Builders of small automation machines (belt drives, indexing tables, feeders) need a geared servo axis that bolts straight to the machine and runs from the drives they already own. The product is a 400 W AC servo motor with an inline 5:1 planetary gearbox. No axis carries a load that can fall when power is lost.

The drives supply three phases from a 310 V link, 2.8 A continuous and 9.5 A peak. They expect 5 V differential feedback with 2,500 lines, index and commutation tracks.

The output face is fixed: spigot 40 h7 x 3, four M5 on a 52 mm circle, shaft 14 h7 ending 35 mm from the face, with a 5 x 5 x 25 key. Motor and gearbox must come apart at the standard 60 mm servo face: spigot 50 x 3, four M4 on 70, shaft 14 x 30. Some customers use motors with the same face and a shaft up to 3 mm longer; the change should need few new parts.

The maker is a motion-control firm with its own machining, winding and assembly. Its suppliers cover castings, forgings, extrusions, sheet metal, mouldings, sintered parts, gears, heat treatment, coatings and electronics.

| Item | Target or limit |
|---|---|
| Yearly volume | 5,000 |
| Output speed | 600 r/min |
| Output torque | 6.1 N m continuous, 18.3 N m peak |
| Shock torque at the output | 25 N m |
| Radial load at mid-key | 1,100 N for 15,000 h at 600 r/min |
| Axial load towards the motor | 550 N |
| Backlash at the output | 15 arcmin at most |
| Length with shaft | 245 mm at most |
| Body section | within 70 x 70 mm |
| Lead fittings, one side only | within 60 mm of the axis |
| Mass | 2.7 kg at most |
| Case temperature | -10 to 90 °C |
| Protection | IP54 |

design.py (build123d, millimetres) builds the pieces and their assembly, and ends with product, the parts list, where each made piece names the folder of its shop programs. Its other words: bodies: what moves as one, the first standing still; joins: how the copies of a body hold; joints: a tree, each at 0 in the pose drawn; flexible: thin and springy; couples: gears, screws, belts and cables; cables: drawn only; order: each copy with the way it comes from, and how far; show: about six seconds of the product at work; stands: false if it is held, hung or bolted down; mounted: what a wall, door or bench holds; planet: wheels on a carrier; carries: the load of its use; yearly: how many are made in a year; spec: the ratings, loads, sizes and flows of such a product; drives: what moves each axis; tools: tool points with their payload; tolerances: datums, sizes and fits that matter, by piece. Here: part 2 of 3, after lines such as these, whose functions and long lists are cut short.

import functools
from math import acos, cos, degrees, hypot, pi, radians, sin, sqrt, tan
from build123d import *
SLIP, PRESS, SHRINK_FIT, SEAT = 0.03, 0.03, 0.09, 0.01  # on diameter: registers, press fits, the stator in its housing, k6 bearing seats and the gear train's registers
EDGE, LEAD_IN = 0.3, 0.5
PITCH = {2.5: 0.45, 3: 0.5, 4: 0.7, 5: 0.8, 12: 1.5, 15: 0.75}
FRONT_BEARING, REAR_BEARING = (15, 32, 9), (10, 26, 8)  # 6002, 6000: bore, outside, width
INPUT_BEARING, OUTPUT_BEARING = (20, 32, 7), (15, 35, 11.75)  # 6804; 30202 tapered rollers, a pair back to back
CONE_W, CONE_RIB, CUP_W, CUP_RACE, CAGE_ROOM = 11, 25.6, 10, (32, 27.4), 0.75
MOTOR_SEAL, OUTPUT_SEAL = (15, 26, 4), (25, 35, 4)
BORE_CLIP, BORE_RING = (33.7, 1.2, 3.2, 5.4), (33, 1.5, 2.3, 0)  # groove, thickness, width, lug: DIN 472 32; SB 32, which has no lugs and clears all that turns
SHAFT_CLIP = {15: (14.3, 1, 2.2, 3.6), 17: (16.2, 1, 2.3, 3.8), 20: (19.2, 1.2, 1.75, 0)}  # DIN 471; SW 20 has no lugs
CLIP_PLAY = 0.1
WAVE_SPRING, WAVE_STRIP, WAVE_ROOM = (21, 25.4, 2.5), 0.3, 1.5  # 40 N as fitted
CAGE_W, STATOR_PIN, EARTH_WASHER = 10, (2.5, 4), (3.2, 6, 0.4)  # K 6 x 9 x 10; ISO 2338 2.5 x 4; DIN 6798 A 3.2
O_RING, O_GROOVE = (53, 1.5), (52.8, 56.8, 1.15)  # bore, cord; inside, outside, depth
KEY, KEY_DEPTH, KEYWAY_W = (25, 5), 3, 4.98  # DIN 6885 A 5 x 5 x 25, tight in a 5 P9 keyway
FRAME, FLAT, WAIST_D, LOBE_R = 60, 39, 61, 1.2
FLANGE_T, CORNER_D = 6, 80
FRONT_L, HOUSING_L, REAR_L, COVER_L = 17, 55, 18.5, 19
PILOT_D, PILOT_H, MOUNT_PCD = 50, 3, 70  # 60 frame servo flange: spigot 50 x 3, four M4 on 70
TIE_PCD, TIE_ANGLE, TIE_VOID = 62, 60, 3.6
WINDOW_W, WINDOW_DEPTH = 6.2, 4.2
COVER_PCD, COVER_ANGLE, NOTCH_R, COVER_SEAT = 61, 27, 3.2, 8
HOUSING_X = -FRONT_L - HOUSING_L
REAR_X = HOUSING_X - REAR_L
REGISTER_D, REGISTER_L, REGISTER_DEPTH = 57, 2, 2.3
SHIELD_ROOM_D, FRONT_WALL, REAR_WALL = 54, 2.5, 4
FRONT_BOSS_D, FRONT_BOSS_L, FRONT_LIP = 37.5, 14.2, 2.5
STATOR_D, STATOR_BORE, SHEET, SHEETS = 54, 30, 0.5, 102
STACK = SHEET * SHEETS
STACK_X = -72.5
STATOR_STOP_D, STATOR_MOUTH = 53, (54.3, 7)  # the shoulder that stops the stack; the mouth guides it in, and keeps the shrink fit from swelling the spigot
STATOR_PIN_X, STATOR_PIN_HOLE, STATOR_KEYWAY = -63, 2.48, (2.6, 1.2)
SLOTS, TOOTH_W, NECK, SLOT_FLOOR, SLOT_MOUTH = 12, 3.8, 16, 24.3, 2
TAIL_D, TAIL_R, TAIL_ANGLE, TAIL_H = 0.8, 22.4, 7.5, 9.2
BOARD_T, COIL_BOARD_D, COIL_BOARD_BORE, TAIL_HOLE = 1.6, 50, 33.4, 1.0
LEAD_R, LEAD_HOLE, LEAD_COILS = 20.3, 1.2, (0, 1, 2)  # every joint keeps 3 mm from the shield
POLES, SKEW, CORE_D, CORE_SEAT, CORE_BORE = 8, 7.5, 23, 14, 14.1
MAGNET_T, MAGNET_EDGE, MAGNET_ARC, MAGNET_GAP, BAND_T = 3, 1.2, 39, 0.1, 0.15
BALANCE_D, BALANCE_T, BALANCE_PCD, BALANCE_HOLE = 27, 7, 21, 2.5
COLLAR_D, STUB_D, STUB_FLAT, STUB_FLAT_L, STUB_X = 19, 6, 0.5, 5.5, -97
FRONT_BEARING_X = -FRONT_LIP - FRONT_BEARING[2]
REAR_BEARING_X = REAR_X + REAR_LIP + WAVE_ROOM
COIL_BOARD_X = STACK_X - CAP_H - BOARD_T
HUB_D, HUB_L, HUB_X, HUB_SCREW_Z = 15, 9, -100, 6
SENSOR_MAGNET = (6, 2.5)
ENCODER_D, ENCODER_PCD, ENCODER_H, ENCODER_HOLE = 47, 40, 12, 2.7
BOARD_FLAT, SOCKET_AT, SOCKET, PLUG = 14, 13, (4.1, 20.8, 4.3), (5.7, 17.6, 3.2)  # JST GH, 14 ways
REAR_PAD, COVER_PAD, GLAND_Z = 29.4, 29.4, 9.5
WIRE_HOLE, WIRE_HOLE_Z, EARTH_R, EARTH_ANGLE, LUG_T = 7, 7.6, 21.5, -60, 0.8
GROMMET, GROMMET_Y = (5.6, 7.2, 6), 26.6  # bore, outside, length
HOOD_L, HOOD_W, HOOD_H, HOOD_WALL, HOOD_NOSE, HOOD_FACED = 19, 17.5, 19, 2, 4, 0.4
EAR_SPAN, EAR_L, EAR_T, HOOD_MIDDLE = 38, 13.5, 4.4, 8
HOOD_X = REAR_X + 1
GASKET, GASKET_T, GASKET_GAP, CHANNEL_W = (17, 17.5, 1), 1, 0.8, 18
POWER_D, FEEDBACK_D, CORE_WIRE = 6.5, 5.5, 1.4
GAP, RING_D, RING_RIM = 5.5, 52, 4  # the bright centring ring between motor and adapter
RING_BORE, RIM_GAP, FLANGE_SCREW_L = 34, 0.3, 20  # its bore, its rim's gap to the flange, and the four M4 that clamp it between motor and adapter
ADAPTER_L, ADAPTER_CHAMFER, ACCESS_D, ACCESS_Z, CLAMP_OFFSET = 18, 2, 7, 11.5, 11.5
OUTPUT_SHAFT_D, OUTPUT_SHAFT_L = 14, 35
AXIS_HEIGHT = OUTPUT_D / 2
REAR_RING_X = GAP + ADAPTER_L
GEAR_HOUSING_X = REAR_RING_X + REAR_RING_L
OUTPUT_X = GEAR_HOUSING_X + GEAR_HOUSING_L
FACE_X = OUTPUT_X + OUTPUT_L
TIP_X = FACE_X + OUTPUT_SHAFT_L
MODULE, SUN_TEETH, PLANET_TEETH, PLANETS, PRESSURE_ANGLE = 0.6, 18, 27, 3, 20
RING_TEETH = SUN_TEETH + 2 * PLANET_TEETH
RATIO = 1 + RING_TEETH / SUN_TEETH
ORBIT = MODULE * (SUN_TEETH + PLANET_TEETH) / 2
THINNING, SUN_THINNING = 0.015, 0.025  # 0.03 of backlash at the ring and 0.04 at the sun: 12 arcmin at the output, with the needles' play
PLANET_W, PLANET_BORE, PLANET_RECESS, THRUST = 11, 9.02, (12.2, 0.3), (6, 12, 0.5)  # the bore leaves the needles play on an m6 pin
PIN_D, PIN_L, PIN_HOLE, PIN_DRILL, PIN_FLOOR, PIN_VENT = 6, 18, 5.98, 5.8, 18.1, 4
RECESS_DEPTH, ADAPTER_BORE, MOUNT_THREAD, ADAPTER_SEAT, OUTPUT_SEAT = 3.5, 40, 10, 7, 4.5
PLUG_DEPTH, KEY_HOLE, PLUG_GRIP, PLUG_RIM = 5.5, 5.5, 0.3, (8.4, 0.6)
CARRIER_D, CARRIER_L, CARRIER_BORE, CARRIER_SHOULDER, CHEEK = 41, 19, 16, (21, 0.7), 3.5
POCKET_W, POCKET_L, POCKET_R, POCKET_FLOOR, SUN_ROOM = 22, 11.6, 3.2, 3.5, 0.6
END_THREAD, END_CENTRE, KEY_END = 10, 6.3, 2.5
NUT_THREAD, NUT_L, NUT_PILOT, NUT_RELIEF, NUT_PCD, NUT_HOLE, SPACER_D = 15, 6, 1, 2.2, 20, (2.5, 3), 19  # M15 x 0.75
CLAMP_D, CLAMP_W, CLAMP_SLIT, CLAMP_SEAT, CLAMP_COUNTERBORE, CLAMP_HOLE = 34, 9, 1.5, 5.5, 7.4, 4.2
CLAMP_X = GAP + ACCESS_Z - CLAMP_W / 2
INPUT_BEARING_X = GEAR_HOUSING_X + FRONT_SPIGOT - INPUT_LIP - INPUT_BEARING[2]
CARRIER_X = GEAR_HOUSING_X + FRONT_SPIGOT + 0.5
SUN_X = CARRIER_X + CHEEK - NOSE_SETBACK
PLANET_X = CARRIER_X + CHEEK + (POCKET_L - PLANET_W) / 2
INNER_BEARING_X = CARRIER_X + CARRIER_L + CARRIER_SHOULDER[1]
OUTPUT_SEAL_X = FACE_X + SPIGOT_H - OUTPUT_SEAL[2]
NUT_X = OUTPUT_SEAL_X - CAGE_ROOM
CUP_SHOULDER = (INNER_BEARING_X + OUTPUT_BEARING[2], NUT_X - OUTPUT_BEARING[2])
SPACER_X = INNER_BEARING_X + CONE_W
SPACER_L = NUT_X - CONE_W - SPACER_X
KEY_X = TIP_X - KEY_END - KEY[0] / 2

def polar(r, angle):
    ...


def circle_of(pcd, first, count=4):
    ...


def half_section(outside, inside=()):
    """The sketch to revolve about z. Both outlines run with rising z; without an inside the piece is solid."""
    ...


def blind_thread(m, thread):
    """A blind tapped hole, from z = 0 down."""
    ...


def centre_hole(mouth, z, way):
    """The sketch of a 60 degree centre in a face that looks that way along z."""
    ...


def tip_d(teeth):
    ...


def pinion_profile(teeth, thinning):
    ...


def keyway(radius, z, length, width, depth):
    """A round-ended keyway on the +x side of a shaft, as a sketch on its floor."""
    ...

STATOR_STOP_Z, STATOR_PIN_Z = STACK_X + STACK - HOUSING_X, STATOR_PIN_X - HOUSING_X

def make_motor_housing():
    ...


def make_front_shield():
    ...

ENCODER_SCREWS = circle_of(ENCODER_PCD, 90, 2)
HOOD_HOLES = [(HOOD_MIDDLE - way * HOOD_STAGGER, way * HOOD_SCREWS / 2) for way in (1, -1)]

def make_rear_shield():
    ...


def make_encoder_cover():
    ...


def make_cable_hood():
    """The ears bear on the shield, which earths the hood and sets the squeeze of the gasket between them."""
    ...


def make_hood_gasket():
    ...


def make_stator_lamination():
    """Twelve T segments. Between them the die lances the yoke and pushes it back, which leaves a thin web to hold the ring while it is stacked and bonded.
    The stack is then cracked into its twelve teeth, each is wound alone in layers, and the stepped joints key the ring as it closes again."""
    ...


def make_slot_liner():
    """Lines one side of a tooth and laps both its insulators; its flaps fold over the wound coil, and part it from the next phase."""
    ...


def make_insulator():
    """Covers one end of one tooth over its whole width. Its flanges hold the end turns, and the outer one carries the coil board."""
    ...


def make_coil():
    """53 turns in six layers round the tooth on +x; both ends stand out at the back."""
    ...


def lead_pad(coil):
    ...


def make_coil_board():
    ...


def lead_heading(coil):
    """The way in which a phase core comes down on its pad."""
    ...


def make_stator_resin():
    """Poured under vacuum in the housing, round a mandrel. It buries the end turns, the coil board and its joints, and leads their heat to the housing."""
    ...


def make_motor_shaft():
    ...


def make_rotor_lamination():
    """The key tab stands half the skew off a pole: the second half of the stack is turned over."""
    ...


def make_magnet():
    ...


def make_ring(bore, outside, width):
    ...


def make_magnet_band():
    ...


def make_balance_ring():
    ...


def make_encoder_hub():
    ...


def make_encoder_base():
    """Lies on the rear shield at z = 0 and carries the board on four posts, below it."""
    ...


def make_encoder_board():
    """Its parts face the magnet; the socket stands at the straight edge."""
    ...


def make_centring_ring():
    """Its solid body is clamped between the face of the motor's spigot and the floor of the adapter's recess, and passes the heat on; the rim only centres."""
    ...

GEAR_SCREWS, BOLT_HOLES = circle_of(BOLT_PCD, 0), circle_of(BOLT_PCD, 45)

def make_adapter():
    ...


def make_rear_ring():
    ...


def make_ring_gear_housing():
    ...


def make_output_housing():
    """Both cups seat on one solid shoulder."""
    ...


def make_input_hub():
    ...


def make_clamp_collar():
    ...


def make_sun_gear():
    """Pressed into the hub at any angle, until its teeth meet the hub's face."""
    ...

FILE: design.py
PLANET_INSIDE = [(PLANET_RECESS[0], 0), (PLANET_RECESS[0], PLANET_RECESS[1]), (PLANET_BORE, PLANET_RECESS[1], 0.2),
                 (PLANET_BORE, PLANET_W - PLANET_RECESS[1], 0.2), (PLANET_RECESS[0], PLANET_W - PLANET_RECESS[1]), (PLANET_RECESS[0], PLANET_W)]


def make_planet_gear():
    """A recess in each face holds a thrust washer on centre, which shuts the needles in."""
    with BuildPart() as planet:
        extrude(pinion_profile(PLANET_TEETH, THINNING), PLANET_W, dir=(0, 0, 1))
        rim = tip_d(PLANET_TEETH) + 1
        revolve(half_section([(rim, 0, EDGE + 0.5), (rim, PLANET_W, EDGE + 0.5)], PLANET_INSIDE), Axis.Z, mode=Mode.INTERSECT)
    return planet.part


CARRIER_TOP, CONE_SEAT_Z = TIP_X - CARRIER_X, INNER_BEARING_X - CARRIER_X
JOURNAL_END, THREAD_END, CARRIER_STEP = (NUT_X + along - CARRIER_X for along in (NUT_PILOT, NUT_PILOT + EDGE, NUT_L + LEAD_IN))
CARRIER_INSIDE = [(CARRIER_BORE, 0, EDGE), (CARRIER_BORE, CHEEK + POCKET_L + SUN_ROOM), (0, CHEEK + POCKET_L + SUN_ROOM), (0, CARRIER_TOP)]


def carrier_outline(stock=0):
    seat, end = OUTPUT_BEARING[0] + SEAT + stock, OUTPUT_SHAFT_D - SEAT + stock
    return [(CARRIER_D, 0, LEAD_IN), (CARRIER_D, CARRIER_L), (CARRIER_SHOULDER[0], CARRIER_L), (CARRIER_SHOULDER[0], CONE_SEAT_Z), (seat, CONE_SEAT_Z), (seat, JOURNAL_END),
            (NUT_THREAD, THREAD_END), (NUT_THREAD, CARRIER_STEP - LEAD_IN), (end, CARRIER_STEP), (end, CARRIER_TOP, 0.8)]


def make_output_shaft():
    """Planet carrier and output shaft in one piece."""
    with BuildPart() as carrier:
        revolve(half_section(carrier_outline(), CARRIER_INSIDE), Axis.Z)
        for k in range(PLANETS):  # pockets for the planets
            angle = k * 360 / PLANETS
            with BuildSketch(Plane((*polar(POCKET_FLOOR, angle), CHEEK + POCKET_L / 2), x_dir=(*polar(1, angle + 90), 0), z_dir=(*polar(1, angle), 0))):
                RectangleRounded(POCKET_W, POCKET_L, POCKET_R)
            extrude(amount=CARRIER_D / 2, mode=Mode.SUBTRACT)
        with Locations(Plane.YX), PolarLocations(ORBIT, PLANETS, 90):  # each pin is pressed down to the floor of its hole
            CounterSinkHole(PIN_HOLE / 2, PIN_HOLE / 2 + EDGE, PIN_FLOOR - LEAD_IN, 90)
            Hole(PIN_DRILL / 2, PIN_FLOOR)
            Hole(PIN_VENT / 2, CARRIER_L)
        extrude(keyway(OUTPUT_SHAFT_D / 2, KEY_X - CARRIER_X, KEY[0], KEYWAY_W, KEY_DEPTH), KEY[1], mode=Mode.SUBTRACT)
        with Locations((0, 0, CARRIER_TOP)):
            add(blind_thread(5, END_THREAD), mode=Mode.SUBTRACT)
        revolve(centre_hole(END_CENTRE, CARRIER_TOP, 1), Axis.Z, mode=Mode.SUBTRACT)
    return carrier.part


SPACER_OUTSIDE = [(SPACER_D, 0, EDGE), (SPACER_D, SPACER_L, EDGE)]
SPACER_INSIDE = [(OUTPUT_BEARING[0] + 0.1, 0, EDGE), (OUTPUT_BEARING[0] + 0.1, SPACER_L, EDGE)]


def make_bearing_spacer():
    """Stands between the cones. It is ground to suit its bearings, with the cups pressed home, for 0.01 to 0.02 of preload when the nut is tight."""
    with BuildPart() as spacer:
        revolve(half_section(SPACER_OUTSIDE, SPACER_INSIDE), Axis.Z)
    return spacer.part


NUT_BORE = OUTPUT_BEARING[0] + SEAT + SLIP
NUT_SPANNER_HOLES = circle_of(NUT_PCD, 90, 2)


def make_bearing_nut():
    """Clamps cones and spacer against the carrier. The journal centres it, and the output seal runs on its rim."""
    with BuildPart() as nut:
        revolve(half_section([(OUTPUT_SEAL[0], 0, 0.2), (OUTPUT_SEAL[0], NUT_L, LEAD_IN)], [(NUT_BORE, 0, EDGE), (NUT_BORE, NUT_RELIEF), (NUT_THREAD, NUT_RELIEF), (NUT_THREAD, NUT_L)]), Axis.Z)
        with Locations(Plane.XY.offset(NUT_L)), Locations(*NUT_SPANNER_HOLES):  # for a pin socket
            Hole(NUT_HOLE[0] / 2, NUT_HOLE[1])
    return nut.part


# ---- Bought parts

def make_bearing_ring(size, outer):
    bore, outside, width = size
    split_d = bore + 0.32 * (outside - bore)
    with BuildPart() as ring:
        if outer:
            revolve(half_section([(outside, 0, EDGE), (outside, width, EDGE)], [(split_d + 0.4, 0), (split_d + 0.4, width)]), Axis.Z)
        else:
            revolve(half_section([(split_d, 0), (split_d, width)], [(bore, 0, EDGE), (bore, width, EDGE)]), Axis.Z)
    return ring.part


def make_lip_seal(size):
    """Open toward -z; the lip is drawn 0.15 into the shaft."""
    bore, outside, width = size
    with BuildPart() as seal:
        revolve(half_section([(outside + 0.1, 0, EDGE), (outside + 0.1, width, EDGE)],
                             [(outside - 2.4, 0), (outside - 2.4, width - 1.2), (bore + 3.4, width - 1.2), (bore + 3.4, 0.8), (bore + 1, 0.8), (bore - 0.3, 1.6), (bore + 1, width - 1.2), (bore + 1, width)]), Axis.Z)
    return seal.part


def make_circlip(sizes, inside):
    groove_d, thickness, width, lug = sizes
    way, opening = (-1, 8) if inside else (1, 2)
    other = groove_d + 2 * way * width
    with BuildPart() as clip:
        with BuildSketch():
            Circle(max(groove_d, other) / 2)
            Circle(min(groove_d, other) / 2, mode=Mode.SUBTRACT)
            Rectangle(groove_d, opening, align=(Align.MIN, Align.CENTER), mode=Mode.SUBTRACT)
            if lug:
                eye_d = lug - 0.4
                middle, eye = groove_d / 2 + way * (lug - eye_d / 2), (opening + eye_d) / 2 - 0.2
                with Locations(*((sqrt(middle ** 2 - eye ** 2), side * eye) for side in (1, -1))):
                    Circle(eye_d / 2)
                    Circle(eye_d / 4, mode=Mode.SUBTRACT)
        extrude(amount=thickness)
    return clip.part


def make_taper_ring(outer):
    """The cup, or the cone with its rollers. The cone's broad face is at z = 0, the cup's at the other end."""
    bore, outside, width = OUTPUT_BEARING
    (wide, narrow), start = CUP_RACE, width - CUP_W
    with BuildPart() as ring:
        if outer:
            revolve(half_section([(outside, start, EDGE), (outside, width, LEAD_IN)], [(wide, start), (narrow, width)]), Axis.Z)
        else:
            end = wide + (narrow - wide) * (CONE_W - start) / CUP_W
            revolve(half_section([(CONE_RIB, 0), (CONE_RIB, CAGE_ROOM), (wide - 0.4, start), (end - 0.4, CONE_W)], [(bore, 0, LEAD_IN), (bore, CONE_W, EDGE)]), Axis.Z)
    return ring.part


def make_wave_spring():
    """Three waves, drawn at its free height."""
    bore, outside, height = WAVE_SPRING
    with BuildPart() as spring:
        for angle in range(5, 356, 10):
            rise = (height - WAVE_STRIP) / 2 * sin(radians(3 * angle))
            with BuildSketch(Plane((*polar((bore + outside) / 4, angle), rise), x_dir=(*polar(1, angle), 0), z_dir=(*polar(1, angle - 90), 0))):
                Rectangle((outside - bore) / 2, WAVE_STRIP)
        loft()
    return spring.part


def make_o_ring():
    with BuildPart() as ring:
        Torus(sum(O_RING) / 2, O_RING[1] / 2)
    return ring.part


def make_screw(m, length):
    """ISO 4762."""
    head, key = {2.5: (4.5, 2), 3: (5.5, 2.5), 4: (7, 3)}[m]
    with BuildPart() as screw:
        revolve(half_section([(m, -length, 0.12 * m), (m, 0), (head, 0), (head, m, 0.1 * m)]), Axis.Z)
        with BuildSketch(Plane.XY.offset(m)):
            RegularPolygon(key / 2, 6, major_radius=False)
        extrude(amount=-0.55 * m, mode=Mode.SUBTRACT)
    return screw.part


def make_earth_screw():
    with BuildPart() as screw:
        revolve(half_section([(3, -5, 0.36), (3, 0), (5.6, 0), (5.6, 2.4, 1.2)]), Axis.Z)
        with Locations((0, 0, 2.4)), PolarLocations(0, 2, 0, 180):
            Box(3, 0.7, 2.6, mode=Mode.SUBTRACT)
    return screw.part


def make_set_screw():
    with BuildPart() as screw:
        revolve(half_section([(3, -4, 0.36), (3, 0)]), Axis.Z)
        with BuildSketch():
            RegularPolygon(0.75, 6, major_radius=False)
        extrude(amount=-1.5, mode=Mode.SUBTRACT)
    return screw.part


def make_rod(d, length, edge):
    with BuildPart() as rod:
        revolve(half_section([(d, 0, edge), (d, length, edge)]), Axis.Z)
    return rod.part


def make_key():
    with BuildPart() as key:
        extrude(keyway(0, 0, *KEY, 0), KEY[1])
        chamfer(key.edges().group_by(Axis.X)[0] + key.edges().group_by(Axis.X)[-1], EDGE)
    return key.part


def make_access_plug():
    """Its rim lies on the face, and is undercut for a nail or a blade."""
    d, floor, (rim, height) = ACCESS_D + PLUG_GRIP, LEAD_IN - PLUG_DEPTH, PLUG_RIM
    with BuildPart() as plug:
        revolve(half_section([(d, floor, LEAD_IN), (d, 0), (rim, 0, EDGE), (rim, height)], [(0, floor), (0, floor + 1), (ACCESS_D - 1.6, floor + 1), (ACCESS_D - 1.6, height)]), Axis.Z)
    return plug.part


def make_gland():
    with BuildPart() as gland:
        revolve(half_section([(12, -8), (12, 5.5), (16.7, 5.5), (16.7, 16), (15.9, 17), (12, 22)]), Axis.Z)
        with BuildSketch():
            RegularPolygon(7.5, 6, major_radius=False)
        extrude(amount=3.5)
        Hole(6.6 / 2)
    return gland.part


LUG_REACH, LUG_BARREL = 8, 2.8


def make_earth_lug():
    with BuildPart() as lug:
        with BuildSketch():
            Circle(2.8)
            Rectangle(LUG_REACH, LUG_BARREL - 0.8, align=(Align.MIN, Align.CENTER))
            Circle(1.6, mode=Mode.SUBTRACT)
        extrude(amount=LUG_T)
        with BuildSketch(Plane.YZ.offset(LUG_REACH)), Locations((0, LUG_BARREL / 2 + 0.1)):
            Circle(LUG_BARREL / 2)
        extrude(amount=-4)
    return lug.part


def make_encoder_socket():
    """Its mouth is at x = 0; a rib keys the plug."""
    with BuildPart() as socket:
        Box(*SOCKET, align=(Align.MAX, Align.CENTER, Align.MIN))
        with Locations((0, 0, SOCKET[2] / 2)):
            Box(SOCKET[0] - 0.8, PLUG[1], PLUG[2], align=(Align.MAX, Align.CENTER, Align.CENTER), mode=Mode.SUBTRACT)
        with Locations((0, PLUG[1] / 2, (SOCKET[2] + PLUG[2]) / 2)):
            Box(SOCKET[0], 1, 1, align=Align.MAX)
    return socket.part


def make_encoder_plug():
    with BuildPart() as plug:
        Box(PLUG[0], PLUG[1], PLUG[2] + PRESS, align=(Align.MIN, Align.CENTER, Align.CENTER))
        with Locations((0, PLUG[1] / 2, (PLUG[2] + PRESS) / 2)):
            Box(PLUG[0], 1, 1 + PRESS, align=(Align.MIN, Align.MAX, Align.MAX), mode=Mode.SUBTRACT)
    return plug.part


POWER_PLUG, D_SUB = (24, 10, 10), (36, 33, 15)


def make_power_plug():
    """Four poles, 4.2 pitch; the lead enters at x = 0."""
    with BuildPart() as plug:
        Box(*POWER_PLUG, align=(Align.MAX, Align.CENTER, Align.MIN))
        with Locations((-POWER_PLUG[0] + 3, 0, POWER_PLUG[2])):  # latch
            Box(12, 3.4, 2, align=(Align.MIN, Align.CENTER, Align.MIN))
        with BuildSketch(Plane.YZ.offset(-POWER_PLUG[0])), Locations((0, POWER_PLUG[2] / 2)), GridLocations(4.2, 4.2, 2, 2):
            Rectangle(3.5, 3.5)
        extrude(amount=9, mode=Mode.SUBTRACT)
    return plug.part


def make_feedback_plug():
    """D-sub, 15 ways in three rows, with its hood; the lead enters at x = 0."""
    length, width, height = D_SUB
    with BuildPart() as plug:
        with BuildSketch() as hood:
            Polygon((0, -7), (0, 7), (-length / 2, width / 2), (-length, width / 2), (-length, -width / 2), (-length / 2, -width / 2), align=None)
            fillet(hood.vertices(), 2)
        extrude(amount=height)
        with BuildSketch(Plane.YZ.offset(-length)) as shell, Locations((0, height / 2)):
            Trapezoid(17.7, 9.2, 80)
            fillet(shell.vertices(), 2.5)
        extrude(amount=-6)
    return plug.part


# ---- Places

def at(x, angle=0, point=(0, 0)):
    """On the axis at station x, turned about it by angle, and then moved off it to point."""
    return Location(Plane((x, 0, AXIS_HEIGHT), x_dir=(0, 1, 0), z_dir=(1, 0, 0))) * Rot(0, 0, angle) * Pos(*point)


def spot(x, point):
    return [x, point[0], AXIS_HEIGHT + point[1]]


OVER = Rot(180, 0, 0)
POLE_ANGLES = [k * 360 / POLES for k in range(POLES)]
SLOT_ANGLES = [k * 360 / SLOTS for k in range(SLOTS)]
PLANET_POINTS = circle_of(2 * ORBIT, 0, PLANETS)
BACK_TO_BACK = [at(INNER_BEARING_X), at(NUT_X) * OVER]
WASHER_STATIONS = (PLANET_X + PLANET_RECESS[1] - THRUST[2], PLANET_X + PLANET_W - PLANET_RECESS[1])
ENCODER_BOARD_X = REAR_X - ENCODER_H - BOARD_T
HOOD_Y = REAR_PAD + GASKET_GAP
SOCKET_X = REAR_X - ENCODER_H + SOCKET[2] / 2
POWER_END, FEEDBACK_END = [-210, 62, POWER_PLUG[2] / 2], [-220, 96, D_SUB[2] / 2]


def far_side(x, y, z=0):
    return Location(Plane((x, y, AXIS_HEIGHT + z), x_dir=(1, 0, 0), z_dir=(0, 1, 0)))


if __name__ == "__main__":
    stator_lamination, rotor_lamination, magnet = make_stator_lamination(), make_rotor_lamination(), make_magnet()
    liner, insulator, coil, balance_ring, gland = make_slot_liner(), make_insulator(), make_coil(), make_balance_ring(), make_gland()
    planet, pin, needles, thrust_washer = make_planet_gear(), make_rod(PIN_D, PIN_L, LEAD_IN), make_ring(PIN_D + SLIP, PLANET_BORE, CAGE_W), make_ring(THRUST[0] + 0.1, *THRUST[1:])
    output_inner, output_outer = make_taper_ring(False), make_taper_ring(True)
    tie_screw, cover_screw, hood_screw, encoder_screw = make_screw(3, 75), make_screw(2.5, 12), make_screw(2.5, 8), make_screw(2.5, 20)
    flange_screw, adapter_screw, output_screw = make_screw(4, FLANGE_SCREW_L), make_screw(3, 25), make_screw(4, 20)
    assembly = Compound(children=[
        at(HOUSING_X) * make_motor_housing(),  # Motor housing-1
        at(0) * make_front_shield(),  # Front shield-1
        at(REAR_X) * make_rear_shield(),  # Rear shield-1
        at(REAR_X) * make_encoder_cover(),  # Encoder cover-1
        *[at(-WINDOW_DEPTH, 0, p) * tie_screw for p in circle_of(TIE_PCD, TIE_ANGLE)],  # Tie screw
        *[at(REAR_X - COVER_SEAT, 0, p) * OVER * cover_screw for p in circle_of(COVER_PCD, COVER_ANGLE)],  # Cover screw
        at(REAR_X + O_GROOVE[2] / 2) * make_o_ring(),  # Cover O-ring-1
        *[at(STACK_X + k * SHEET) * stator_lamination for k in range(SHEETS)],  # Stator lamination
        far_side(STATOR_PIN_X, FRAME / 2 - STATOR_PIN[1]) * make_rod(*STATOR_PIN, 0.2),  # Stator pin-1
        *[place * liner for a in SLOT_ANGLES for place in (at(STACK_X, a), at(STACK_X + STACK, a) * OVER)],  # Slot liner
        *[place * insulator for a in SLOT_ANGLES for place in (at(STACK_X + STACK, a), at(STACK_X, a) * OVER)],  # Insulator
        *[at(STACK_X, a) * coil for a in SLOT_ANGLES],  # Stator coil
        at(COIL_BOARD_X) * make_coil_board(),  # Coil board-1
        at(STACK_X) * make_stator_resin(),  # Stator resin-1
        at(0) * make_motor_shaft(),  # Motor shaft-1
        *[at(STACK_X + STACK - (k + 1) * SHEET) * rotor_lamination for k in range(SHEETS // 2)],  # Rotor lamination
        *[at(STACK_X + STACK / 2 - k * SHEET) * OVER * rotor_lamination for k in range(SHEETS // 2)],  # Rotor lamination
        *[at(STACK_X + STACK / 2 + MAGNET_GAP, a + SKEW / 2) * magnet for a in POLE_ANGLES],  # Rotor magnet
        *[at(STACK_X, a - SKEW / 2) * magnet for a in POLE_ANGLES],  # Rotor magnet
        at(STACK_X) * make_magnet_band(),  # Magnet band-1
        *[at(x) * balance_ring for x in (STACK_X + STACK, STACK_X - BALANCE_T)],  # Balance ring
        at(FRONT_BEARING_X) * make_bearing_ring(FRONT_BEARING, False),  # Front bearing inner ring-1
        at(FRONT_BEARING_X) * make_bearing_ring(FRONT_BEARING, True),  # Front bearing outer ring-1
        at(REAR_BEARING_X) * make_bearing_ring(REAR_BEARING, False),  # Rear bearing inner ring-1
        at(REAR_BEARING_X) * make_bearing_ring(REAR_BEARING, True),  # Rear bearing outer ring-1
        at(REAR_BEARING_X - WAVE_ROOM / 2) * make_wave_spring(),  # Wave spring-1
        at(FRONT_BEARING_X - BORE_CLIP[1]) * make_circlip(BORE_CLIP, True),  # Bore circlip 32-1
        at(-FRONT_LIP) * make_circlip(SHAFT_CLIP[15], False),  # Shaft circlip 15-1
        at(PILOT_H - MOTOR_SEAL[2]) * make_lip_seal(MOTOR_SEAL),  # Motor shaft seal-1
        at(HUB_X) * make_encoder_hub(),  # Encoder hub-1
        at(HUB_X) * make_rod(*SENSOR_MAGNET, 0.2),  # Encoder magnet-1
        far_side(HUB_X + HUB_SCREW_Z, STUB_D / 2 - STUB_FLAT + 4) * make_set_screw(),  # Hub set screw, thread lock-1
        at(REAR_X) * make_encoder_base(),  # Encoder base-1
        at(ENCODER_BOARD_X) * make_encoder_board(),  # Encoder board-1
        at(REAR_X - ENCODER_H, 0, (SOCKET_AT, 0)) * make_encoder_socket(),  # Encoder socket-1
        at(SOCKET_X, 0, (SOCKET_AT + 0.8 - SOCKET[0], 0)) * make_encoder_plug(),  # Encoder plug-1
        *[at(ENCODER_BOARD_X, 0, p) * OVER * encoder_screw for p in ENCODER_SCREWS],  # Encoder screw, thread lock
        at(REAR_X + REAR_WALL, EARTH_ANGLE, (EARTH_R, 0)) * Rot(0, 0, 100) * make_earth_lug(),  # Earth lug-1
        at(REAR_X + REAR_WALL + LUG_T, EARTH_ANGLE, (EARTH_R, 0)) * make_ring(*EARTH_WASHER),  # Earth lock washer-1
        at(REAR_X + REAR_WALL + LUG_T + EARTH_WASHER[2], EARTH_ANGLE, (EARTH_R, 0)) * make_earth_screw(),  # Earth screw-1
        far_side(REAR_X + WIRE_HOLE_Z, GROMMET_Y) * make_ring(*GROMMET),  # Core grommet-1
        far_side(HOOD_X + HOOD_MIDDLE, REAR_PAD - (GASKET_T - GASKET_GAP) / 2) * make_hood_gasket(),  # Hood gasket-1
        far_side(HOOD_X, HOOD_Y) * make_cable_hood(),  # Cable hood-1
        *[far_side(HOOD_X + along, REAR_PAD + EAR_T, -across) * hood_screw for along, across in HOOD_HOLES],  # Hood screw
        at(HOOD_X + HOOD_L, 0, (HOOD_Y + GLAND_Z, 0)) * Rot(0, 0, 90) * gland,  # Cable gland-1
        far_side(REAR_X - GLAND_Z, COVER_PAD) * Rot(0, 0, 90) * gland,  # Cable gland-2
        Pos(*POWER_END[:2]) * make_power_plug(),  # Power plug-1
        Pos(*FEEDBACK_END[:2]) * make_feedback_plug(),  # Feedback plug-1
        at(0) * make_centring_ring(),  # Centring ring-1
        *[at(-FLANGE_T, 0, p) * OVER * flange_screw for p in circle_of(MOUNT_PCD, 45)],  # Flange screw, thread lock
        at(GAP) * make_adapter(),  # Adapter-1
        Pos(GAP + ACCESS_Z, -CLAMP_OFFSET, AXIS_HEIGHT + FRAME / 2) * make_access_plug(),  # Access plug-1
        at(REAR_RING_X) * make_rear_ring(),  # Rear ring-1
        *[at(GAP + ADAPTER_SEAT, 0, p) * OVER * adapter_screw for p in GEAR_SCREWS],  # Adapter screw, thread lock
        at(GEAR_HOUSING_X) * make_ring_gear_housing(),  # Ring gear housing-1
        at(OUTPUT_X) * make_output_housing(),  # Output housing-1
        *[at(FACE_X - OUTPUT_SEAT, 0, p) * output_screw for p in GEAR_SCREWS],  # Output housing screw, thread lock
        at(CLAMP_X) * make_input_hub(),  # Input hub-1
        at(CLAMP_X) * make_clamp_collar(),  # Clamp collar-1
        at(CLAMP_X - SHAFT_CLIP[17][1] - CLIP_PLAY) * make_circlip(SHAFT_CLIP[17], False),  # Shaft circlip 17-1
        Pos(GAP + ACCESS_Z, -CLAMP_OFFSET, AXIS_HEIGHT + CLAMP_SEAT) * make_screw(4, 14),  # Clamp screw, thread lock-1
        at(INPUT_BEARING_X) * make_bearing_ring(INPUT_BEARING, False),  # Input bearing inner ring-1
        at(INPUT_BEARING_X) * make_bearing_ring(INPUT_BEARING, True),  # Input bearing outer ring-1
        at(INPUT_BEARING_X - BORE_RING[1]) * make_circlip(BORE_RING, True),  # Snap ring 32-1
        at(INPUT_BEARING_X - SHAFT_CLIP[20][1]) * make_circlip(SHAFT_CLIP[20], False),  # Snap ring 20-1
        at(SUN_X) * make_sun_gear(),  # Sun gear-1
        *[at(PLANET_X, k * 360 / PLANETS, (ORBIT, 0)) * planet for k in range(PLANETS)],  # Planet gear
        *[at(PLANET_X + (PLANET_W - CAGE_W) / 2, 0, p) * needles for p in PLANET_POINTS],  # Needle bearing
        *[at(x, 0, p) * thrust_washer for p in PLANET_POINTS for x in WASHER_STATIONS],  # Thrust washer
        *[at(CARRIER_X + PIN_FLOOR - PIN_L, 0, p) * pin for p in PLANET_POINTS],  # Planet pin
        at(CARRIER_X) * make_output_shaft(),  # Output shaft-1
        *[place * output_inner for place in BACK_TO_BACK],  # Output bearing inner ring
        *[place * output_outer for place in BACK_TO_BACK],  # Output bearing outer ring
        at(SPACER_X) * make_bearing_spacer(),  # Bearing spacer-1
        at(NUT_X) * make_bearing_nut(),  # Bearing nut, thread lock-1
        at(OUTPUT_SEAL_X) * make_lip_seal(OUTPUT_SEAL),  # Output seal-1
        at(KEY_X, 0, (OUTPUT_SHAFT_D / 2 - KEY_DEPTH, 0)) * make_key(),  # Output key-1
    ])


def copies(name, count, first=1):
    return [f"{name}-{k}" for k in range(first, first + count)]


def made(name, material, finish, **more):
    return {name: {"folder": name.split(",")[0].lower().replace(" ", "_"), "material": material, "finish": finish, **more}}


def nut_thread(male, start, end):
    return [{"male": male, "d": NUT_THREAD, "pitch": PITCH[NUT_THREAD], "from": [0, 0, start], "to": [0, 0, end]}]


def bearing(name, number):
    return {f"{name} {ring} ring": {"bought": f"BEARING {number}"} for ring in ("inner", "outer")}


def rings(name, k=1):
    return [f"{name} inner ring-{k}", f"{name} outer ring-{k}"]


def circlip(name):
    return {"bought": name, "material": "spring steel", "finish": "blackened steel", "flexible": True}


def put(names, way=None, travel=40, **more):
    return {"put": [names] if isinstance(names, str) else names, **({"from": way, "travel": travel} if way else {}), **more}


FRONT, BACK, FAR, ABOVE = [1, 0, 0], [-1, 0, 0], [0, 1, 0], [0, 0, 1]
STATOR_SHEETS, ROTOR_SHEETS = copies("Stator lamination", SHEETS), copies("Rotor lamination", SHEETS)
COILS, LINERS, MAGNETS = copies("Stator coil", SLOTS), copies("Slot liner", 2 * SLOTS), copies("Rotor magnet", 2 * POLES)
FRONT_CAPS, REAR_CAPS = (copies("Insulator", 2 * SLOTS)[k::2] for k in (0, 1))
PLANET_NUMBERS = range(1, PLANETS + 1)
BLACK, SILVER = "#15171c paint", "aluminium"


def held(datums, *features):
    return {"general": "ISO 2768-mK", "datums": datums, "features": list(features)}


def gauged(d, z, size="H7", point=(0, 0), **more):
    return {"at": [*point, z], "d": d, "size": size, **more}


def placed(r, z, band, angle=20):
    return {"at": [*polar(r, angle), z], "place": band}


def lead(d, finish, *points):
    return {"d": d, "finish": finish, "through": [["frame", *p] for p in points]}

def core(finish, offset, way, end, heading):
    """A core of the power lead: out of the gland, in through the shield's wall, and round to its terminal."""
    dx, dz = offset
    x = REAR_X + WIRE_HOLE_Z + dx
    return lead(CORE_WIRE, finish, ([HOOD_X + HOOD_L - 6, HOOD_Y + GLAND_Z - dx, AXIS_HEIGHT + dz], BACK), ([x, HOOD_Y + 3.5, AXIS_HEIGHT + dz], [0, -1, 0]),
                ([x, SHIELD_ROOM_D / 2 - 1, AXIS_HEIGHT + dz], [0, -1, 0]), *way, (end, heading))


def along_ring(x, r, angle, way=1):
    return spot(x, polar(r, angle)), [0, *polar(way, angle + 90)]


def phase(finish, offset, coil):
    angle, heading = coil * 360 / SLOTS - TAIL_ANGLE, lead_heading(coil)
    return core(finish, offset, [along_ring(REAR_X + WIRE_HOLE_Z + offset[0], TAIL_R, a) for a in range(25, int(angle) - 20, 25)], spot(COIL_BOARD_X, lead_pad(coil)), [heading.Z, heading.X, heading.Y])


LUG_END = Vector(EARTH_R, 0).rotate(Axis.Z, EARTH_ANGLE) + Vector(LUG_REACH, 0).rotate(Axis.Z, EARTH_ANGLE + 100)
POWER_Y = HOOD_Y + GLAND_Z

product = {
    "name": "Servo actuator: 400 W servo motor with 5:1 planetary gearbox",
    "yearly": 5000,
    "pieces": {
        **made("Motor housing", "aluminium 6063-T6", BLACK),
        **made("Front shield", "aluminium A380", BLACK),
        **made("Rear shield", "aluminium A380", BLACK),
        **made("Encoder cover", "aluminium A380", BLACK),
        **made("Cable hood", "aluminium A380", BLACK),
        **made("Hood gasket", "rubber NBR", "black rubber"),
        **made("Stator lamination", "electrical steel M400-50A", "steel"),
        **made("Insulator", "PA6-GF30 V0", "#e8e2cf plastic"),
        **made("Coil board", "FR4", "green plastic"),
        **made("Motor shaft", "steel C45", "steel"),
        **made("Rotor lamination", "electrical steel M400-50A", "steel"),
        **made("Balance ring", "aluminium 6061-T6", SILVER),
        **made("Encoder hub", "brass C360", "brass"),
        **made("Encoder base", "PBT-GF30", "grey plastic"),
        **made("Encoder board", "FR4", "green plastic"),
        **made("Centring ring", "aluminium 6061-T6", "polished aluminium"),
        **made("Adapter", "aluminium 6061-T6", SILVER),
        **made("Rear ring", "aluminium 6061-T6", SILVER),
        **made("Ring gear housing", "alloy steel 42CrMo4", "#b9a98e nickel"),
        **made("Output housing", "aluminium 6061-T6", SILVER),
        **made("Input hub", "alloy steel 42CrMo4", "steel"),
        **made("Clamp collar", "alloy steel 42CrMo4", "blackened steel"),
        **made("Sun gear", "case-hardening steel 16MnCr5", "steel"),
        **made("Planet gear", "case-hardening steel 16MnCr5", "steel"),
        **made("Output shaft", "alloy steel 42CrMo4", "steel", threads=nut_thread(True, THREAD_END, CARRIER_STEP)),
        **made("Bearing spacer", "steel C45", "steel"),
        **made("Bearing nut, thread lock", "alloy steel 42CrMo4", "steel", threads=nut_thread(False, NUT_RELIEF, NUT_L)),
        "Stator coil": {"bought": "enamelled copper wire 0.63 mm, class F, 53 turns, 220 V 2.8 A", "material": "copper", "finish": "copper", "grams": 19.5},
        "Slot liner": {"bought": "aramid paper slot liner 0.13 x 56", "material": "card", "finish": "#e9dfc0 plastic", "grams": 0.14},
        "Stator resin": {"bought": "mineral-filled epoxy casting resin, class F", "material": "bakelite", "finish": "black plastic", "grams": 22},
        "Stator pin": {"bought": "ISO2338 2.5x4"},
        "Rotor magnet": {"bought": "NdFeB N42SH arc magnet, crowned, 3 x 25.4", "material": "steel", "finish": "nickel", "grams": 3.9},
        "Magnet band": {"bought": "aramid roving in epoxy", "material": "fabric", "finish": "#c9a227 plastic", "grams": 1},
        "Encoder magnet": {"bought": "MAGNET 6x2.5"},  # an SH grade magnetised across its diameter
        **bearing("Front bearing", 6002), **bearing("Rear bearing", 6000), **bearing("Input bearing", 6804),  # all three are the 2RS kind, greased for life
        **{f"Output bearing {ring} ring": {"bought": "tapered roller bearing 30202, 15x35x11.75, C 18.5 kN", "material": "bearing steel 100Cr6", "finish": "steel", "grams": grams} for ring, grams in (("inner", 33), ("outer", 21))},
        # 1,100 N at the key puts 2,550 N on the front one: 20,000 hours at 600 r/min. The output bearings, needles and gears run in synthetic grease.
        "Needle bearing": {"bought": "needle roller and cage assembly K 6x9x10", "material": "bearing steel 100Cr6", "finish": "steel", "grams": 2},
        "Planet pin": {"bought": "hardened and ground dowel pin ISO 8734 6x18, 60 HRC", "material": "bearing steel 100Cr6", "finish": "steel"},
        "Thrust washer": {"bought": "hardened shim washer DIN 988 6x12x0.5", "material": "spring steel", "finish": "steel"},
        "Wave spring": {"bought": "wave spring washer for bearing 6000, 21x25.4x0.3, 2.5 high", "material": "spring steel", "finish": "blackened steel", "flexible": True},
        "Bore circlip 32": circlip("circlip DIN 472 32x1.2"), "Snap ring 32": circlip("snap ring for bores SB 32, 1.5 x 2.3"),
        "Shaft circlip 15": circlip("circlip DIN 471 15x1"), "Shaft circlip 17": circlip("circlip DIN 471 17x1"), "Snap ring 20": circlip("snap ring for shafts SW 20, 1.2 x 1.75"),
        "Motor shaft seal": {"bought": "radial shaft seal TC 15x26x4 NBR", "material": "rubber NBR", "finish": "black rubber", "grams": 3},
        "Output seal": {"bought": "radial shaft seal TC 25x35x4 NBR", "material": "rubber NBR", "finish": "black rubber", "grams": 4},
        "Cover O-ring": {"bought": "ORING 53x1.5"},
        "Output key": {"bought": "parallel key DIN 6885 A 5x5x25", "material": "steel C45", "finish": "steel"},
        "Access plug": {"bought": "rubber blanking plug with rim, for a 7 mm hole", "material": "rubber NBR", "finish": "black rubber"},
        "Core grommet": {"bought": "silicone sleeve grommet for a 7 mm hole", "material": "silicone", "finish": "black rubber"},
        "Tie screw": {"bought": "ISO4762 M3x75", "finish": "zinc steel"},
        "Cover screw": {"bought": "ISO4762 M2.5x12", "finish": "zinc steel"},
        "Hood screw": {"bought": "ISO4762 M2.5x8", "finish": "zinc steel"},
        "Encoder screw, thread lock": {"bought": "ISO4762 M2.5x20"},
        "Hub set screw, thread lock": {"bought": "ISO4026 M3x4"},
        "Earth screw": {"bought": "ISO7045 M3x5"},
        "Earth lock washer": {"bought": "serrated lock washer DIN 6798 A 3.2", "material": "spring steel", "finish": "zinc steel"},
        "Flange screw, thread lock": {"bought": "ISO4762 M4x20", "finish": "blackened steel"},
        "Clamp screw, thread lock": {"bought": "ISO4762 M4x14", "finish": "blackened steel"},
        "Adapter screw, thread lock": {"bought": "ISO4762 M3x25", "finish": "blackened steel"},
        "Output housing screw, thread lock": {"bought": "ISO4762 M4x20", "finish": "blackened steel"},
        "Cable gland": {"bought": "GLAND M12", "finish": "black plastic"},
        "Earth lug": {"bought": "crimp ring terminal M3, 0.5 mm2", "material": "copper", "finish": "tin"},
        "Encoder socket": {"bought": "JST SM14B-GHS-TB socket, 14 ways, 1 A", "material": "PA6", "finish": "#e8e2cf plastic", "grams": 0.5},
        "Encoder plug": {"bought": "JST GHR-14V-S plug, 14 ways, 1 A", "material": "PBT-GF30", "finish": "white plastic", "grams": 0.3},
        "Power plug": {"bought": "4-pole latching plug, 4.2 pitch, 600 V 13 A", "material": "PA6", "finish": "white plastic", "grams": 4},
        "Feedback plug": {"bought": "D-sub plug, 15 ways, with hood, 5 V", "material": "ABS", "finish": "dark grey plastic", "grams": 20},
    },
    "bodies": {
        "frame": ["Motor housing-1"],
        "rotor": ["Motor shaft-1", *ROTOR_SHEETS, *MAGNETS, "Magnet band-1", *copies("Balance ring", 2), "Front bearing inner ring-1", "Rear bearing inner ring-1", "Shaft circlip 15-1",
                  "Encoder hub-1", "Encoder magnet-1", "Hub set screw, thread lock-1", "Input hub-1", "Clamp collar-1", "Clamp screw, thread lock-1", "Shaft circlip 17-1", "Input bearing inner ring-1", "Snap ring 20-1", "Sun gear-1"],
        "carrier": ["Output shaft-1", *copies("Planet pin", PLANETS), *copies("Output bearing inner ring", 2), "Bearing spacer-1", "Bearing nut, thread lock-1", "Output key-1"],
        **{f"planet {k}": [f"Planet gear-{k}", f"Needle bearing-{k}", *copies("Thrust washer", 2, 2 * k - 1)] for k in PLANET_NUMBERS},
    },
    "joins": [
        *[[a, b, "glue"] for a, b in zip(STATOR_SHEETS, STATOR_SHEETS[1:])],  # bonding varnish
        *[[sheet, "Motor housing-1", "press"] for k, sheet in enumerate(STATOR_SHEETS) if STACK_X + k * SHEET >= HOUSING_X - REGISTER_L + STATOR_MOUTH[1]],  # shrunk in, beyond the mouth
        ["Stator pin-1", "Motor housing-1", "press"],
        *[[cap, sheet, "glue"] for caps, sheet in ((FRONT_CAPS, STATOR_SHEETS[-1]), (REAR_CAPS, STATOR_SHEETS[0])) for cap in caps],  # the resin bonds insulators, liners, coils, board and core
        *[[COILS[k // 2], liner, "glue"] for k, liner in enumerate(LINERS)],
        *[[coil, cap, "glue"] for coil, cap in zip(COILS, REAR_CAPS)],
        *[["Stator resin-1", name, "glue"] for name in (STATOR_SHEETS[0], STATOR_SHEETS[-1], "Coil board-1", "Motor housing-1")],
        *[[coil, "Coil board-1", "solder"] for coil in COILS],
        *[[a, b, "glue"] for a, b in zip(ROTOR_SHEETS, ROTOR_SHEETS[1:])],
        *[[sheet, "Motor shaft-1", "glue"] for sheet in ROTOR_SHEETS],
        *[[name, f"Balance ring-{1 + k // POLES}", "glue"] for k, name in enumerate(MAGNETS)],
        *[["Magnet band-1", name, "tie"] for name in MAGNETS],  # wound on wet with epoxy, and cured
        *[[name, "Motor shaft-1", "press"] for name in (*copies("Balance ring", 2), "Front bearing inner ring-1", "Rear bearing inner ring-1")],
        ["Motor shaft seal-1", "Front shield-1", "press"], ["Output seal-1", "Output housing-1", "press"],
        ["Encoder magnet-1", "Encoder hub-1", "glue"], ["Encoder socket-1", "Encoder board-1", "solder"], ["Encoder plug-1", "Encoder socket-1", "press"],  # the plug also latches
        ["Sun gear-1", "Input hub-1", "press"], ["Input bearing inner ring-1", "Input hub-1", "press"],
        ["Clamp collar-1", "Input hub-1", "clamp"], ["Input hub-1", "Motor shaft-1", "clamp"],
        *[[name, "Output shaft-1", "press"] for name in (*copies("Planet pin", PLANETS), *copies("Output bearing inner ring", 2), "Output key-1")],
        *[[name, "Output housing-1", "press"] for name in copies("Output bearing outer ring", 2)],
        ["Access plug-1", "Adapter-1", "press"], ["Core grommet-1", "Rear shield-1", "press"],
    ],
    "joints": [
        {"name": "output", "type": "hinge", "on": "frame", "moves": "carrier", "at": spot(sum(CUP_SHOULDER) / 2, (0, 0)), "axis": FRONT},
        {"name": "motor rotor", "type": "hinge", "on": "frame", "moves": "rotor", "at": spot(STACK_X + STACK / 2, (0, 0)), "axis": FRONT},
        *[{"name": f"planet {k}", "type": "hinge", "on": "carrier", "moves": f"planet {k}", "at": spot(PLANET_X + PLANET_W / 2, p), "axis": FRONT} for k, p in zip(PLANET_NUMBERS, PLANET_POINTS)],
    ],
    "couples": [
        *[{"follows": f"planet {k}", "drive": "output", "ratio": -RING_TEETH / PLANET_TEETH, "between": [f"Planet gear-{k}", "Ring gear housing-1"], "planet": True} for k in PLANET_NUMBERS],
        {"follows": "motor rotor", "drive": "output", "ratio": RATIO, "between": ["Sun gear-1", "Planet gear-1"], "planet": True},
    ],
    # 1.27 N m rated and 3.82 N m peak at 3,000 r/min, through 5:1 at 96%. The winding has 0.53 N m/A and 1.5 ohm a phase, and loses 43 W when warm, at rated torque.
    "drives": [{"joint": "output", "by": ["Stator coil-1", "Rotor magnet-1"], "rated": 6.1, "peak": 18.3, "speed": 3600}],
    "tools": [{"on": "Output shaft-1", "at": spot(KEY_X, (0, 0)), "payload_kg": 110}],
    # Motor rail: three phases from the external drive's 310 V link, 2.8 A rated and 9.5 A peak, by the power lead (4 x 0.5 mm2) to the coil board; earth to its own screw.
    # Encoder rail: 5 V, 0.2 A from the drive, by the feedback lead (seven pairs and a shield), which brings back A, B, Z, U, V and W as RS-422.
    # There is no brake and no fan. The mains fuse, the overload trip and the stop button, on the torque-off input, belong to the drive's cabinet.
    "cables": [
        lead(POWER_D, "black rubber", ([HOOD_X + HOOD_L - 6, POWER_Y, AXIS_HEIGHT], FRONT), ([-35, POWER_Y, AXIS_HEIGHT], FRONT), ([-8, 43, 57], ABOVE), ([-28, 52, 78], [-3, 0.6, 1]),
             ([-67, 57, 83], BACK), ([-122, 60, 65], [-3, 0, -2]), ([-162, 60, 34], [-5, 0, -4.4]), (POWER_END, BACK)),
        phase("red plastic", (-1.7, -0.75), LEAD_COILS[0]), phase("white plastic", (-1.7, 0.75), LEAD_COILS[1]), phase("black plastic", (-0.6, 1.9), LEAD_COILS[2]),
        core("green plastic", (-0.6, -1.9), [], spot(REAR_X + REAR_WALL + LUG_BARREL / 2, (LUG_END.X, LUG_END.Y)), [0, *polar(-1, EARTH_ANGLE + 100)]),
        lead(FEEDBACK_D, "black rubber", ([SOCKET_X, SOCKET_AT + 0.8 - SOCKET[0] + PLUG[0], AXIS_HEIGHT], FAR), ([REAR_X - GLAND_Z, COVER_PAD - 7, AXIS_HEIGHT], FAR), ([REAR_X - GLAND_Z, COVER_PAD + 23, AXIS_HEIGHT], FAR),
             ([-84, 80, 38], [0.55, 1, 0.4]), ([-90, 106, 47], [-1, 0.8, 0.2]), ([-117, 113, 48], [-1, 0, -0.05]), ([-169, 104, 33], [-1, -0.2, -0.5]), (FEEDBACK_END, BACK)),
    ],
    "order": [
        put("Motor housing-1"), put("Stator pin-1", FAR, 10),
        {"group": "stator", "steps": [
            put(STATOR_SHEETS[0]), *[put(sheet, FRONT, 5) for sheet in STATOR_SHEETS[1:]],
            put(FRONT_CAPS, FRONT, 10), put(REAR_CAPS, BACK, 10), put(LINERS[::2], FRONT, 60), put(LINERS[1::2], FRONT, 60), put(COILS[::2], in_place="wound"), put(COILS[1::2], in_place="wound"), put("Coil board-1", BACK, 10)]},
        put("@stator", BACK, 65), put("Stator resin-1", in_place="poured"),  # down the pin to the shoulder of the heated housing; the power lead is soldered on before the resin
        {"group": "rear shield", "steps": [put("Rear shield-1"), put("Earth lug-1", FRONT, 20), put("Earth lock washer-1", FRONT, 20), put("Earth screw-1", FRONT, 25), put("Wave spring-1", FRONT, 20)]},
        # The cores leave the resin under the shield's hole. The lead is drawn out through it as the shield closes, so no slack stays inside; grommet, gasket and hood follow over its free end.
        put("@rear shield", BACK, 12), put("Core grommet-1", FAR, 10),
        {"group": "rotor", "steps": [
            put("Motor shaft-1"), put("Balance ring-1", BACK, 80), *[put(sheet, BACK, 80) for sheet in ROTOR_SHEETS],
            put(MAGNETS[POLES:], BACK, 50), put("Balance ring-2", BACK, 30),
            *[put(name, [0, *polar(1, a + SKEW / 2)], 10) for name, a in zip(MAGNETS, POLE_ANGLES)],
            put("Magnet band-1", in_place="wound"), put(rings("Rear bearing"), BACK, 20),
            {"group": "front shield", "steps": [put("Front shield-1"), put(rings("Front bearing"), BACK, 20), put("Bore circlip 32-1", BACK, 10)]},
            put("@front shield", FRONT, 55), put("Shaft circlip 15-1", FRONT, 40), put("Motor shaft seal-1", FRONT, 40)]},
        put("@rotor", FRONT, 100), put(copies("Tie screw", 4), FRONT, 85),
        {"group": "hood", "steps": [put("Cable hood-1"), put("Cable gland-1", FRONT, 15)]},
        put("Hood gasket-1", FAR, 10), put("@hood", FAR, 10), put(copies("Hood screw", 2), FAR, 25),
        {"group": "encoder hub", "steps": [put("Encoder hub-1"), put("Encoder magnet-1", BACK, 10)]},
        put("@encoder hub", BACK, 15), put("Hub set screw, thread lock-1", FAR, 30), put("Encoder base-1", BACK, 20),
        {"group": "encoder board", "steps": [put("Encoder board-1"), put("Encoder socket-1", FRONT, 10)]},
        put("@encoder board", BACK, 15), put(copies("Encoder screw, thread lock", 2), BACK, 25), put("Encoder plug-1", FAR, 15),
        # The jig's probes come straight down on the board's back, and write the commutation zero while the winding holds the rotor.
        {"group": "cover", "steps": [put("Encoder cover-1"), put("Cable gland-2", FAR, 15)]},  # the lead slides in the gland until the cover is home
        put("Cover O-ring-1", BACK, 25), put("@cover", BACK, 25), put(copies("Cover screw", 4), BACK, 20),
        put("Centring ring-1", FRONT, 35),
        {"group": "gearbox", "steps": [
            put("Output shaft-1"),
            *[step for k, p in zip(PLANET_NUMBERS, PLANET_POINTS) for step in (
                {"group": f"planet {k}", "steps": [put(f"Planet gear-{k}"), put(f"Needle bearing-{k}", BACK, 15), put(f"Thrust washer-{2 * k - 1}", BACK, 5), put(f"Thrust washer-{2 * k}", FRONT, 5)]},
                put(f"@planet {k}", [0, p[0] / ORBIT, p[1] / ORBIT], 25), put(f"Planet pin-{k}", BACK, 25))],
            # Each cone is pressed by its own face to a solid stop, and the nut takes 12 N m.
            put("Output bearing inner ring-1", FRONT, 65), put("Bearing spacer-1", FRONT, 55),
            {"group": "output housing", "steps": [put("Output housing-1"), put("Output bearing outer ring-1", BACK, 15), put("Output bearing outer ring-2", FRONT, 20)]},
            put("@output housing", FRONT, 65), put("Output bearing inner ring-2", FRONT, 50), put("Bearing nut, thread lock-1", FRONT, 40), put("Output seal-1", FRONT, 40), put("Output key-1", FAR, 10),
            put("Ring gear housing-1", BACK, 35), put(copies("Output housing screw, thread lock", 4), FRONT, 30),
            {"group": "input", "steps": [
                put("Rear ring-1"), put(rings("Input bearing"), BACK, 15), put("Snap ring 32-1", BACK, 10),
                {"group": "sun", "steps": [put("Input hub-1"), put("Sun gear-1", FRONT, 10)]},
                put("@sun", FRONT, 25), put("Snap ring 20-1", BACK, 20), put("Clamp collar-1", BACK, 15), put("Shaft circlip 17-1", BACK, 10), put("Clamp screw, thread lock-1", ABOVE, 20)]},
            put("@input", BACK, 25), put("Adapter-1", BACK, 20), put(copies("Adapter screw, thread lock", 4), BACK, 35)]},
        # The clamp screw is left loose until the gearbox is on; the flange screws, whose ears stand free, then take 1 N m crosswise, and the clamp screw 4.2 N m through the access hole.
        put("@gearbox", FRONT, 35), put(copies("Flange screw, thread lock", 4), BACK, 25), put("Access plug-1", ABOVE, 10),
        put(["Power plug-1", "Feedback plug-1"], ABOVE, 20),  # crimped on the ends of their leads
    ],
    "show": [{"move": {"output": 360}, "seconds": 2.5}, {"move": {"output": 270}, "seconds": 1}, {"move": {"output": 180}, "seconds": 1}, {"move": {"output": 0}, "seconds": 1.5}],
    "tolerances": {
        "Motor housing": held([[FRAME / 2 - 0.5, 0, HOUSING_L], [(REGISTER_D - SLIP) / 2, 0, HOUSING_L + 1]], gauged(STATOR_D, HOUSING_L / 2, position=0.03),
                              gauged(REGISTER_D - SLIP, HOUSING_L + 1, "js7"), gauged(REGISTER_D - SLIP, -1, "js7", position=0.03), placed(FRAME / 2 - 0.5, 0, 0.05, 0), placed(STATOR_D / 2 - 0.25, STATOR_STOP_Z, 0.05)),
